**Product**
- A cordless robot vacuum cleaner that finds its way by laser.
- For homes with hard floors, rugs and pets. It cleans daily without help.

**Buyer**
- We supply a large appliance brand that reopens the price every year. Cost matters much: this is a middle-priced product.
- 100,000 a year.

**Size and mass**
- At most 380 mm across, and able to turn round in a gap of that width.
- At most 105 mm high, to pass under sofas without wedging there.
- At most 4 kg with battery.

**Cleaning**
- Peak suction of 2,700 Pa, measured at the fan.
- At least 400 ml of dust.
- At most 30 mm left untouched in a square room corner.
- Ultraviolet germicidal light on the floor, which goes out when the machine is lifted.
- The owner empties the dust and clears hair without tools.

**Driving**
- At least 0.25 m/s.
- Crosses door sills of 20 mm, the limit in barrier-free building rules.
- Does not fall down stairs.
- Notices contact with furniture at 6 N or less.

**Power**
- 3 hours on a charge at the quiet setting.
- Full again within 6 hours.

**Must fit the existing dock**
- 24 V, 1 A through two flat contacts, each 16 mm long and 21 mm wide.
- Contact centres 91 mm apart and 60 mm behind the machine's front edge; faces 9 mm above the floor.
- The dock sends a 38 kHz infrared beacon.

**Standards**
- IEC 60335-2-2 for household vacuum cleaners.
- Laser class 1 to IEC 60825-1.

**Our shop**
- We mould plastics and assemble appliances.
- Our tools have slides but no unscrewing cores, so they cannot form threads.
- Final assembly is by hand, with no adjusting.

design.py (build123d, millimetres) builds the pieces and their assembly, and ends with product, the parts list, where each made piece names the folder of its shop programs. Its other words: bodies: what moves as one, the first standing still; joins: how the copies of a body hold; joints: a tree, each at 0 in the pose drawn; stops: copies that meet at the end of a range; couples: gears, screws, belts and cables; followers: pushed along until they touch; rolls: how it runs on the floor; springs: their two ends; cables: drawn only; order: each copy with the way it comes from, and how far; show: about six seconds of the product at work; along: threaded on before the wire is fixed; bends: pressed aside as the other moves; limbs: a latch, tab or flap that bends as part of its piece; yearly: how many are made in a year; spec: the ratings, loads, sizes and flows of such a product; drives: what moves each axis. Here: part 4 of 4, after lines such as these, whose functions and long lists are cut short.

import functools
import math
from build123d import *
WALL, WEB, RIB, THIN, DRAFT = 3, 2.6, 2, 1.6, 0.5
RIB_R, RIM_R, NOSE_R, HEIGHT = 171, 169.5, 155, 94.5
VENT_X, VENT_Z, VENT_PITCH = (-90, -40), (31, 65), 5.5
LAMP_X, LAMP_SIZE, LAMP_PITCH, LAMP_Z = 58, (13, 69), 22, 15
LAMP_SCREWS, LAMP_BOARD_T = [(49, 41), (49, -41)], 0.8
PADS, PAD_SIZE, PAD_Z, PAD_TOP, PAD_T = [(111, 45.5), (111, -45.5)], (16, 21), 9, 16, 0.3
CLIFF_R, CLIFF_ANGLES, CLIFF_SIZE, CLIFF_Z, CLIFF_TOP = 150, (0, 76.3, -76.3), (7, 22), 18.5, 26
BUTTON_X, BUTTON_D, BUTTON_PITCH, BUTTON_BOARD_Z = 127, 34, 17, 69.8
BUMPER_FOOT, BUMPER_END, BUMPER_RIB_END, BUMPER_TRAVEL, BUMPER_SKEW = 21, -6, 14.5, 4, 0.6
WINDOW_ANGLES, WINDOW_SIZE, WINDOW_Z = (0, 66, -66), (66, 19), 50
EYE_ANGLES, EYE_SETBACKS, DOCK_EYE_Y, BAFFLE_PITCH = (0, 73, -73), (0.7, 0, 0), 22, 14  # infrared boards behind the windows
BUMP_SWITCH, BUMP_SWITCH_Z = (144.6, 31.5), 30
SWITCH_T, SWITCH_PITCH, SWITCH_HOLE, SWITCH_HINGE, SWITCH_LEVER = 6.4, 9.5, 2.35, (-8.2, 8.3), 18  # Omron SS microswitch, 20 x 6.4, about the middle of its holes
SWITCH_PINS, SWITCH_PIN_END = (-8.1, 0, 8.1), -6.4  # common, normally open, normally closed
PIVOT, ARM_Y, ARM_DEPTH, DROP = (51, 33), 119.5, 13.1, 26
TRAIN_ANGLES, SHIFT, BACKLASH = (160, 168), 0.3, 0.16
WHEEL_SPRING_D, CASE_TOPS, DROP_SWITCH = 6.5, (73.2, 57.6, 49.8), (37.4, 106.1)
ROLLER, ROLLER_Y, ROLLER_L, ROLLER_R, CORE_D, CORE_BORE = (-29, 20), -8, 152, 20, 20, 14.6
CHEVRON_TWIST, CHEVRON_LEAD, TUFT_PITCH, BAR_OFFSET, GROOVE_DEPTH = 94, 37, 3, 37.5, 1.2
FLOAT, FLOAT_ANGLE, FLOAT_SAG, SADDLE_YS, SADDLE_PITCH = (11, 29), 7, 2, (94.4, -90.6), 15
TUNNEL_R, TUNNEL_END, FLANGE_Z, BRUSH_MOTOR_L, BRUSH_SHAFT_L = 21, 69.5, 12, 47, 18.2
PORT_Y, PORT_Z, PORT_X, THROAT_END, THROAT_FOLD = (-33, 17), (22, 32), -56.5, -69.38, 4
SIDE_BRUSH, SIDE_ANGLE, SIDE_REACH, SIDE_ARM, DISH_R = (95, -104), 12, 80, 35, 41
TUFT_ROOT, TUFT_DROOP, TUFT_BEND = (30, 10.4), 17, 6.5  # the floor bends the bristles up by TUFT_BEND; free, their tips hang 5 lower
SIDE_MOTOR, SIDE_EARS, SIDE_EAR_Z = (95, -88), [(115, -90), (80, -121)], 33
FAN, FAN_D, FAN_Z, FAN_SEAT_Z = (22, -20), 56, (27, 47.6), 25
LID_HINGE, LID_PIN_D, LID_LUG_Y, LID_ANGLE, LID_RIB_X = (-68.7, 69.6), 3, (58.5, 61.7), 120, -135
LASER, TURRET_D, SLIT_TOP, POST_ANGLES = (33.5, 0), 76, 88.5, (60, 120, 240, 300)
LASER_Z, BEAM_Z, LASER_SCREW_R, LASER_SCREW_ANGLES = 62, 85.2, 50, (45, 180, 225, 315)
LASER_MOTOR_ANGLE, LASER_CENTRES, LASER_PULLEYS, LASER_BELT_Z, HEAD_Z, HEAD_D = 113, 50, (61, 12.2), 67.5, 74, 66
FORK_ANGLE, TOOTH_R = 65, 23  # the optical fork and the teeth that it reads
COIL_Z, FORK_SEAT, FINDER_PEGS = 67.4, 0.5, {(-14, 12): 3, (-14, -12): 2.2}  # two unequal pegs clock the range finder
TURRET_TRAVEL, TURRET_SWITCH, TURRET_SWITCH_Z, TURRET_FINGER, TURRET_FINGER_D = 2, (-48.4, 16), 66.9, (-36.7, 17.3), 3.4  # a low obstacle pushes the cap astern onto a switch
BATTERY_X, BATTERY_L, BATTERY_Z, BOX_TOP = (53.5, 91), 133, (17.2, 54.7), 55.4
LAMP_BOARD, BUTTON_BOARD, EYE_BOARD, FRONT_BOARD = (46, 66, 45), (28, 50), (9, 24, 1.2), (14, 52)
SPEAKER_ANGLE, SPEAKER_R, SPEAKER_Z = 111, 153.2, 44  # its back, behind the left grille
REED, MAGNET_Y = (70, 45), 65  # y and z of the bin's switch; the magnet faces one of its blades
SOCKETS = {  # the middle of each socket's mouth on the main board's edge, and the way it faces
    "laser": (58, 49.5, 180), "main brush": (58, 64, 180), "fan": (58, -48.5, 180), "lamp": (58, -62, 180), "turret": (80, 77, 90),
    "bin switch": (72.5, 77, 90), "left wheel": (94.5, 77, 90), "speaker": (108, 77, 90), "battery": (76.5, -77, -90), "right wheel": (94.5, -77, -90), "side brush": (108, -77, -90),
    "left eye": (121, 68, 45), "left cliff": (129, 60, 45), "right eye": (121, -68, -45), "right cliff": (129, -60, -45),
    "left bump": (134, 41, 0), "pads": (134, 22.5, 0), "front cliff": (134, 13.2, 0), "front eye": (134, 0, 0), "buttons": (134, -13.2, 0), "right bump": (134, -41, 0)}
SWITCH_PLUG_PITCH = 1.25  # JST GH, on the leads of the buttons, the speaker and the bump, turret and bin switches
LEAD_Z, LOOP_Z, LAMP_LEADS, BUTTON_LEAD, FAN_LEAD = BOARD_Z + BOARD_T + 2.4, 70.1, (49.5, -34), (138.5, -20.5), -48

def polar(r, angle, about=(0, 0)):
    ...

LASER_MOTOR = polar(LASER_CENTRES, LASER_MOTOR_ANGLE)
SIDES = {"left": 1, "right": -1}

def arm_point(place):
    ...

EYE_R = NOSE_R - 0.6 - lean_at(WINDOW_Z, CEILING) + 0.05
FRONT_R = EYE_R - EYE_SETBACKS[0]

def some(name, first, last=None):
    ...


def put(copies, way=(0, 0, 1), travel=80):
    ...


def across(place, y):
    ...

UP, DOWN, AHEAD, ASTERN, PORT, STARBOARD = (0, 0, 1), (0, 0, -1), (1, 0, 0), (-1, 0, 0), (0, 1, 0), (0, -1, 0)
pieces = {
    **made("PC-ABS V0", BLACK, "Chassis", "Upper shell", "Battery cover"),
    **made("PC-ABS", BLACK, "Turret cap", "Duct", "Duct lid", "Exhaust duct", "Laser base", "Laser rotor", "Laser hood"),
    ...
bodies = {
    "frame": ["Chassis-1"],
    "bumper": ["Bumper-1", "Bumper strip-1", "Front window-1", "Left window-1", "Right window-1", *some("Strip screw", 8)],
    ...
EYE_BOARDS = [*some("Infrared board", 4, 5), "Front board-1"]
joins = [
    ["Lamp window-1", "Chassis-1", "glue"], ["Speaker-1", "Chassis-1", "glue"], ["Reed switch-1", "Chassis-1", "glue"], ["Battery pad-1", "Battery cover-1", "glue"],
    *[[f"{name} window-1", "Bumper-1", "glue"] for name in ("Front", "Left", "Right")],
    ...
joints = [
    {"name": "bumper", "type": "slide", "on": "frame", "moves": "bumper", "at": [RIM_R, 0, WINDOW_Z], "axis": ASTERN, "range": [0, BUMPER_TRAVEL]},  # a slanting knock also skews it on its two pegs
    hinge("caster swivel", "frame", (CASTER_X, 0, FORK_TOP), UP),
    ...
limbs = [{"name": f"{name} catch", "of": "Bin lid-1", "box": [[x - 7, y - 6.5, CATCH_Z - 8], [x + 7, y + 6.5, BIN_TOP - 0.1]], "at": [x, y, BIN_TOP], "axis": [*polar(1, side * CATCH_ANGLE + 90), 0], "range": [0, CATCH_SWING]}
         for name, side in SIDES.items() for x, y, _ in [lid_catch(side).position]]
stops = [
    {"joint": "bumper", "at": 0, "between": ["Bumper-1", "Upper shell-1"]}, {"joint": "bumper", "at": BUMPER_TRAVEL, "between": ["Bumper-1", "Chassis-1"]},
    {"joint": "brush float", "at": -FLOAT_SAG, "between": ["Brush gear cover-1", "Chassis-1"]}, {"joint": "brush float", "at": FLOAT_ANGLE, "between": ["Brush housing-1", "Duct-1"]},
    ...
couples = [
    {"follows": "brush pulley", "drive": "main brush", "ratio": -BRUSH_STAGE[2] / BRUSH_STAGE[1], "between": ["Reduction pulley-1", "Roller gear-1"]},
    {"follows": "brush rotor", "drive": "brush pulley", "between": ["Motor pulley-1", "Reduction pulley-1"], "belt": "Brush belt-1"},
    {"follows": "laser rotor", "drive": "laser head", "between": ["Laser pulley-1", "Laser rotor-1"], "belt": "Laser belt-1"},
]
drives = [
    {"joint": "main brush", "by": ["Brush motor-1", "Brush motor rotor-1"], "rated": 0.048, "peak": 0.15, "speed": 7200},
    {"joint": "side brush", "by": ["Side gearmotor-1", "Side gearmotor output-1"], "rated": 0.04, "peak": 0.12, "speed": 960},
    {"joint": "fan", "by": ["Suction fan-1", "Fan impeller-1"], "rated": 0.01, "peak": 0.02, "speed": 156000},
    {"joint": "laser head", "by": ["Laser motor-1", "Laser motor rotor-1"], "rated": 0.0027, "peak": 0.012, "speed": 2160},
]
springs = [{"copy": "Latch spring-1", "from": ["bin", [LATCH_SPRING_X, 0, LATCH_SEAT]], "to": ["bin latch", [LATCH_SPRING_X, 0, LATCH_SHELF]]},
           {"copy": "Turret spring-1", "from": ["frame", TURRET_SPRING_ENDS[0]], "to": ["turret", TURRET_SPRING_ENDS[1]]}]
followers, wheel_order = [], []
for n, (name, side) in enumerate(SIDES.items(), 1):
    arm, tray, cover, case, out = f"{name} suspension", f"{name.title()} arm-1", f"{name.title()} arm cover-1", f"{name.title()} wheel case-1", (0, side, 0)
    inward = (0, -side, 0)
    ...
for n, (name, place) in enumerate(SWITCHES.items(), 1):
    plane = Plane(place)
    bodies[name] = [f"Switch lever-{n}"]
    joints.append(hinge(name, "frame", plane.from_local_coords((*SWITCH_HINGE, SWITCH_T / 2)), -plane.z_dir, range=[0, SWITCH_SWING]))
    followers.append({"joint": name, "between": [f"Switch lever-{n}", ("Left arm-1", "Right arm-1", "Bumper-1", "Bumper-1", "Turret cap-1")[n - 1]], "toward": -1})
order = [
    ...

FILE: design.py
    {"group": "brush module", "steps": [
        {"put": ["Brush housing-1"]}, put("Throat-1", ASTERN, 20),
        {"group": "roller", "steps": [{"put": ["Roller core-1"]}, put("Roller plug-1", STARBOARD, 20), put("Roller pin-1", STARBOARD, 20),
                                      *[put(f"{strip}-{k + 1}", across(polar(1, CHEVRON_LEAD - CHEVRON_TWIST / 2 + lead + 120 * k), 0), 30) for strip, lead in (("Bristle row", -90), ("Roller blade", -30)) for k in range(3)],
                                      put(["End bearing outer-1", "End bearing inner-1"], STARBOARD, 20), put("Bearing block-1", STARBOARD, 20)]},
        put("@roller", DOWN, 40), put("Brush gear case-1", PORT, 30), put(some("Tray screw", 2), PORT, 30), put(["Gear bearing outer-1", "Gear bearing inner-1"], PORT, 30), put("Roller gear-1", PORT, 30),
        {"put": ["Brush motor-1", "Brush motor rotor-1"], "path": [[0, -21, 0], [40, 0, 0]]}, put(some("Motor screw", 5, 6), PORT, 30), put("Pulley pin-1", PORT, 30), put("Reduction pulley-1", PORT, 30), put("Motor pulley-1", PORT, 30),
        put("Brush belt-1", PORT, 30), put("Brush gear cover-1", PORT, 30), put(some("Cover screw", 3), PORT, 30)]},
    put("@brush module"), put(some("Pivot cap", 2)), put(some("Cap screw", 4)), put("Reed switch-1"),
    *wheel_order,
    put(["Side gearmotor-1", "Side gearmotor output-1"]), put(some("Gearmotor screw", 2)),
    put("Fan seat-1"), put(["Suction fan-1", "Fan impeller-1"]), put(["Exhaust gasket-1", "Fan gasket-1"]), put("Outlet gasket-3", AHEAD, 20),
    put("Exhaust duct-1"), put(some("Exhaust screw", 2)), put("Exhaust foam-1"),
    {"group": "duct", "steps": [{"put": ["Duct-1"]}, put("Duct lid-1")]}, put("@duct"), put(some("Duct screw", 2)),
    put("Battery-1"), {"group": "battery cover", "steps": [{"put": ["Battery cover-1"]}, put("Battery pad-1", DOWN, 20)]}, put("@battery cover"), put("Main board-1"), put(some("Main board screw", 4)),
    {"group": "upper body", "steps": [
        {"put": ["Upper shell-1"]},
        {"group": "laser", "steps": [
            {"put": ["Laser base-1"]}, put(["Laser bearing outer-1", "Laser bearing inner-1"]), put(["Sending coil-1", "Laser encoder fork-1"]), put(["Laser motor-1", "Laser motor rotor-1"], DOWN, 30), put(some("Laser motor screw", 2)),
            put(["Microswitch-5", "Switch lever-5"]), put("Laser pulley-1"), put("Laser rotor-1"), put("Receiving coil-1"), put("Laser range finder-1"), put("Laser hood-1"), {"put": ["Laser belt-1"], "in_place": "wound"}]},
        put("@laser", DOWN), put(some("Turret screw", 4)), put("Turret cap-1"), put("Turret spring-1"), put("Button board-1", DOWN), put(some("Button screw", 2), DOWN),
        *[put(board, (*polar(1, a), 0), 30) for board, a in zip(EYE_BOARDS, EYE_ANGLES[1:] + EYE_ANGLES[:1])],
        *[put(f"Eye baffle-{k}", (*polar(1, a), 0), 30) for k, a in enumerate(EYE_ANGLES[1:], 1)], put(some("Eye baffle", 3, 5), AHEAD, 30),
        {"group": "bumper", "steps": [{"put": ["Bumper-1"]}, put("Front window-1", AHEAD, 20), put("Left window-1", PORT, 30), put("Right window-1", STARBOARD, 30)]},
        put("@bumper"), put("Button pad-1"), put("Top plate-1"), put(some("Plate screw", 6), DOWN)]},
    put("@upper body"), put(some("Body screw", 8), DOWN), put("Bumper strip-1", DOWN, 20), put(some("Strip screw", 8), DOWN, 20),
    {"group": "guard", "steps": [{"put": ["Brush guard-1"]}, put("Floor lip-1", DOWN, 20)]}, put("@guard", DOWN, 30),
    {"group": "side brush", "steps": [{"put": ["Side brush hub-1"]}, put("Side brush arms-1"), *[put(f"Side bristle tuft-{k + 1}", (*polar(1, SIDE_ANGLE + 120 * k), -math.tan(math.radians(TUFT_DROOP))), 15) for k in range(3)]]},
    put("@side brush", DOWN, 20),
    {"group": "bin", "steps": [
        {"put": ["Bin-1"]}, put(["Inlet gasket-1", "Outlet gasket-1"], AHEAD, 40), put(["Bin magnet-1", "Inlet flap-1"]),
        *[step for n in (1, 2) for step in ({"group": f"bin wheel {n}", "steps": [{"put": [f"Bin roller-{n}"]}, put(f"Bin roller pin-{n}", PORT, 20)]}, put(f"@bin wheel {n}", DOWN, 20))],
        {"group": "filter", "steps": [{"put": ["Filter tray-1"]}, put("Outlet gasket-2", AHEAD, 20), put("Filter-1")]}, put("@filter"), put(some("Filter tray screw", 2)),
        {"group": "lid", "steps": [{"put": ["Bin lid-1"]}, put("Lid gasket-1", DOWN, 30)]}, {**put("@lid", UP, 40), "turn": {"at": across(LID_HINGE, 0), "axis": PORT, "angle": 90}}]},
    put("@bin", ASTERN, 110), put("Bin latch-1", DOWN), put("Latch spring-1", DOWN), put("Latch cover-1", DOWN), put(some("Latch screw", 2), DOWN),
]


def mouth(socket, out=0, along=0):
    """A point in front of a socket of the main board."""
    x, y, way = SOCKETS[socket]
    return *polar(along, way + 90, polar(out, way, (x, y))), LEAD_Z


def lead(d, finish, *corners, on="frame", to=None):
    """A cable in straight runs, bent round at each corner; its far end may lie on another body."""
    points = [Vector(c) for c in corners]
    ways = [(b - a).normalized() for a, b in zip(points, points[1:])]
    through = [(points[0], ways[0])]
    for corner, a, b in zip(points[1:], ways, ways[1:]):
        reach = 3.6 * d * math.tan(math.radians(a.get_angle(b)) / 2)
        through += [(corner - a * reach, a), (corner + b * reach, b)]
    stops = [[on, list(p), list(way)] for p, way in through] + [[to or on, list(points[-1]), list(ways[-1])]]
    return {"d": d, "finish": finish, "through": stops}


def plugged(socket, along, out, d, finish, *corners, **ends):
    return lead(d, finish, mouth(socket, 0, along), mouth(socket, out, along), *corners, **ends)


def below(socket, out, along, z):
    return *mouth(socket, out, along)[:2], z


def laser_lead(along, finish, *corners):
    """It runs forward over the main board and back, before it goes to the laser."""
    y, turn = mouth("laser", 0, along)[1], 106 - along
    return plugged("laser", along, 4.5, 1, finish, below("laser", 4.5, along, LOOP_Z - 1.3), (turn, y, LOOP_Z - 1.3), (turn, y + 7.5, LOOP_Z), *corners)


# Supply: the pads bring 24 V, 1 A from the dock to the charger, which fills the pack to 16.8 V at 1.3 A, in 5 hours.
#   Pack, 14.4 V, 6.3 A fuse:  main switch (P-MOSFET). The start key closes it and the controller holds it; let go, the pack feeds nothing but the idle charger
#   Switched 14.4 V:           wheel motors (a DRV8871 each, 1.2 A peak), main brush (DRV8870, 2 A), fan (its own driver, 2.8 A), side brush (MOSFET, 0.4 A),
#                              UV-C lamp (MOSFET, 75 mA, through both drop switches). A shunt tells the controller when either brush jams
#   5 V, 2 A step-down:        fed by diodes from the switched pack and straight from the pads, so that a flat pack is charged;
#                              3.3 V regulator, speaker's amplifier (shut down when silent), and through a high-side switch the laser's sending coil and motor (MOSFET)
#   3.3 V, 0.5 A regulator:    radio processor, controller, gyro, wheel encoders, laser's fork, infrared boards, dock receivers, bump, turret and bin switches, buttons, status lamp
#   Laser head:                power crosses 0.8 mm of air between the two coils, and the ranges come back by light
# The leads of all that hangs in the upper body lie in loops, so that they are plugged in with it held 100 above the chassis.
# Each lead ends in a keyed JST plug on the main board. On a button, a dropped wheel, a cliff, a jam or a missing bin the controller stops all drives.
# The buttons, the speaker and the bump, turret and bin switches have latching GH plugs on AWG 28 wire; all other leads have PH or XH plugs, which do not mate with these.
# The speaker's plug has three poles, the middle one empty, so that it fits no other socket.
RED, DARK, SHEATH = "red rubber", "black rubber", "grey rubber"
POLES = ((1, RED), (-1, DARK))
cables = [
    *[plugged("battery", 2.5 * way, 7, d, colour, below("battery", 7, 2.5 * way, 46), below("battery", BATTERY_L / 2 - 77, 2.5 * way, 46)) for way, d, colour in ((-2, 1.8, RED), (-1, 1.8, RED), (0, 1, "yellow rubber"), (1, 1.8, DARK), (2, 1.8, DARK))],
    plugged("pads", 1, 6, 1.4, RED, below("pads", 6, 1, 46), (119, 21, 46), (PADS[0][0], PADS[0][1] - 9, 46), (PADS[0][0], PADS[0][1] - 9, PAD_TOP + PAD_T)),
    plugged("pads", -1, 6, 1.4, DARK, below("pads", 6, -1, 46), (128, 8, 46), (126, -12, 46), (PADS[1][0], PADS[1][1] + 9, 46), (PADS[1][0], PADS[1][1] + 9, PAD_TOP + PAD_T)),
    *[plugged("fan", along, 11.2, 1.2, colour, (*polar(36.5 + 0.7 * along, FAN_LEAD, FAN), FAN_Z[0] + z), (*polar(30, FAN_LEAD, FAN), FAN_Z[0] + z)) for along, z, colour in ((-3, 5, RED), (-1, 3, DARK), (2, 1, SHEATH))],
    *[plugged("main brush", way, 11 + way, 1.4, colour, below("main brush", 11 + way, way, 35 + way), (47 - way, TUNNEL_END - BRUSH_MOTOR_L - 1.7, 35 + way), (26, TUNNEL_END - BRUSH_MOTOR_L - 1.7, FLOAT[1] + 9.1 * way),
              (FLOAT[0] + 1.3, TUNNEL_END - BRUSH_MOTOR_L - 1.7, FLOAT[1] + 9.1 * way), to="brush float") for way, colour in POLES],
    plugged("side brush", 1, 5, 1.2, RED, (109, SIDE_MOTOR[1] - 1, 58), (SIDE_MOTOR[0] + 8.2, SIDE_MOTOR[1], 58)),
    plugged("side brush", -1, 5, 1.2, DARK, (102, -83, 58), (94, SIDE_MOTOR[1], 58), (SIDE_MOTOR[0] - 7.8, SIDE_MOTOR[1], 58)),
    laser_lead(6, SHEATH, (50, 51, LOOP_Z), (50, 40, LASER_Z + THIN + 0.8), (*polar(TOOTH_R + 3.5, FORK_ANGLE, LASER), LASER_Z + THIN + 0.8)),
    laser_lead(2, SHEATH, (45, 55, LOOP_Z), (LASER[0], 53, LASER_Z + THIN + 0.7), (LASER[0], 7, LASER_Z + THIN + 0.7)),
    laser_lead(-4, RED, (43, 61, LOOP_Z), (42, 54.5, 48), (LASER[0] + LASER_MOTOR[0] + 7.6, LASER_MOTOR[1] + 3.2, 48)),
    laser_lead(-6, DARK, (41, 63, LOOP_Z), (40, 56.5, 48), (9, 56.5, 48), (LASER[0] + LASER_MOTOR[0] - 7.4, LASER_MOTOR[1] - 1.8, 48)),
    *[plugged("turret", way * SWITCH_PLUG_PITCH / 2, 4.7 + 0.7 * way, 1, colour, below("turret", 4.7 + 0.7 * way, way, LOOP_Z + 0.7 * way), (x, 81.7 + 0.7 * way, LOOP_Z + 0.7 * way), (x, 40, 66), (x, TURRET_SWITCH[1] + pin_y, TURRET_SWITCH_Z + SWITCH_T / 2 - 0.25))
      for (way, colour), pin_y in zip(POLES, SWITCH_PINS) for x in [LASER[0] + TURRET_SWITCH[0] + SWITCH_PIN_END + 1.6 - 0.7 * way]],
    *[lead(1, colour, (LASER[0] - 5, way, COIL_Z + 3), (LASER[0] - 5, way, HEAD_Z + RIB), on="laser head") for way, colour in POLES],
    *[plugged("lamp", way, 6.5 + 0.7 * way, 1.2, colour, (49.6, -53 - 2 * way, 59.5), (LAMP_LEADS[0], LAMP_LEADS[1] - way, 27), (LAMP_LEADS[0], LAMP_LEADS[1] - way, LAMP_Z + LAMP_BOARD_T)) for way, colour in POLES],
    *[plugged("speaker", way * SWITCH_PLUG_PITCH, 12 - 0.8 * way, 1, colour, (100, 89 - 0.8 * way, 64.6), (60, 89 - 0.8 * way, 64.6), (20, 89 - 0.8 * way, 59.5), (-48 - 0.8 * way, 89 - 0.8 * way, 59.5), (-48 - 0.8 * way, 128, 59.5),
              *[(*polar(r, SPEAKER_ANGLE + 3.2 * way), SPEAKER_Z + 4) for r in (144, SPEAKER_R + 2.4)]) for way, colour in POLES],
    *[plugged("bin switch", way * SWITCH_PLUG_PITCH / 2, 4.6 - 0.7 * way, 1, colour, (50, 81.6 - 0.7 * way, LEAD_Z), (30, 76 - 0.7 * way, 56), (-68, REED[0] - 5 * way, 56), (-68, REED[0] - 5 * way, REED[1] + 1.5)) for way, colour in POLES],
    *[plugged("buttons", along * SWITCH_PLUG_PITCH / 2, 4.5, 1, colour, below("buttons", 4.5, along, LOOP_Z - 1.3), (87 + along, SOCKETS["buttons"][1] + along, LOOP_Z - 1.3),
              *[(x, BUTTON_LEAD[1] + along, z) for x, z in ((87 + along, 67.5), (110, 67.5), (118, 66.1), (BUTTON_LEAD[0], 66.1), (BUTTON_LEAD[0], BUTTON_BOARD_Z))])
      for along, colour in ((-3, RED), (-1, "yellow rubber"), (1, "white rubber"), (3, DARK))],
    plugged("front eye", 0, 9.5, 1.5, SHEATH, (143.5, -20, LOOP_Z), (143.5, -38, LOOP_Z), (143.5, -38, 54), (143.5, 0, WINDOW_Z), (FRONT_R, 0, WINDOW_Z)),
    plugged("front cliff", 0, 10, 1.5, SHEATH, below("front cliff", 10, 0, 48), (CLIFF_R, 0, 34), (CLIFF_R, 0, CLIFF_TOP + EYE_BOARD[2])),
]
for name, side in SIDES.items():
    rim = lambda r, angle, z=LEAD_Z + 2.6: (*polar(r, side * angle), z)
    plug = lambda r, aside, y: across(arm_point(polar(aside, TRAIN_ANGLES[0], polar(r, TRAIN_ANGLES[0] - 90))), side * y)
    cables += [
        *[plugged(f"{name} wheel", along * side, 10.5 - 0.65 * along, d, colour, plug(30, along, 86.5 - 0.65 * along), plug(10.75, along, ARM_Y - 35.8), to=f"{name} suspension") for along, d, colour in ((-3, 1.2, RED), (-1, 1.2, DARK), (4, 2, SHEATH))],
        plugged(f"{name} eye", 0, 8, 1.5, SHEATH, *[(x, side * y, LOOP_Z - 1) for x, y in ((112, 90), (72, 90), (72, 102), (100, 102))], *[rim(150, a, LOOP_Z - 1) for a in (56, 66)],
                rim(145.5, EYE_ANGLES[1], LOOP_Z - 1), rim(145.5, EYE_ANGLES[1], WINDOW_Z), rim(EYE_R, EYE_ANGLES[1], WINDOW_Z)),
        plugged(f"{name} cliff", 0, 8, 1.5, SHEATH, *[rim(CLIFF_R, a) for a in (38, 51, 64, CLIFF_ANGLES[1])], rim(CLIFF_R, CLIFF_ANGLES[1], CLIFF_TOP + EYE_BOARD[2]))]
    for (way, colour), opens, closes in zip(POLES, SWITCH_PINS[::2], SWITCH_PINS):  # a drop switch opens when it is pressed, a bump switch closes
        (x0, drop), (x1, bump) = [(x + SWITCH_PIN_END + 1.2, side * (y + pin_y)) for (x, y), pin_y in ((DROP_SWITCH, opens), (BUMP_SWITCH, closes))]
        cables += [plugged(f"{name} wheel", side * (way - 6), 19 - way, 1.2, colour, (82, drop, LEAD_Z), (x0, drop, LEAD_Z), (x0, drop, CASE_TOPS[2] + SWITCH_T / 2 + 0.25)),
                   plugged(f"{name} bump", -side * way * SWITCH_PLUG_PITCH / 2, 6, 1, colour, below(f"{name} bump", 6, -side * way, 47 - 2 * way), (x1, bump, 40), (x1, bump, BUMP_SWITCH_Z + SWITCH_T / 2 + 0.25))]

ROLL = 300
product = {
    "name": "Laser-navigating robot vacuum cleaner",
    "yearly": 100000,
    "pieces": pieces, "bodies": bodies, "joins": joins, "joints": joints, "limbs": limbs, "stops": stops, "couples": couples, "followers": followers, "drives": drives, "springs": springs, "cables": cables, "order": order,
    "bends": [*[[copy, "Bumper-1"] for copy in some("Leaf spring", 2)], ["Throat-1", "Brush housing-1"], ["Throat-1", "Brush guard-1"]],  # the throat's collar is glued on the housing's port and goes with it
    "rolls": {"along": AHEAD, "wheels": [["left wheel", "Tyre-1"], ["right wheel", "Tyre-2"], ["caster roller", "Caster roller-1"]]},
    "show": [
        {"move": {"laser head": 360, "fan": 1080, "side brush": 120, "main brush": 360}, "seconds": 1},
        {"move": {"roll": ROLL, "laser head": 1440, "fan": 4320, "side brush": 720, "main brush": 1800, "inlet flap": 60}, "seconds": 2.5, "steady": True},
        {"move": {"bumper": BUMPER_TRAVEL, "turret": TURRET_TRAVEL, "brush float": FLOAT_ANGLE, "laser head": 1620, "side brush": 840, "main brush": 2160}, "seconds": 0.5},
        {"move": {"roll": ROLL - 120, "bumper": 0, "turret": 0, "brush float": 0, "caster swivel": 180, "laser head": 2160, "fan": 6480, "side brush": 1080, "main brush": 2880, "inlet flap": 0}, "seconds": 1.5},
    ],
    "spec": {"size": [2 * RIB_R, 2 * RIB_R, HEIGHT], "grams": 3500, "volts": 14.4, "watts": 24, "run_hours": 3,
             "flows": [{"of": "air", "bar": 0.027, "in": [PORT_X + 4, ROLLER_Y, sum(PORT_Z) / 2], "out": [sum(VENT_X) / 2, -148, sum(VENT_Z) / 2 + 8], "open": {"inlet flap": 60}, "bore": 6}]},
}
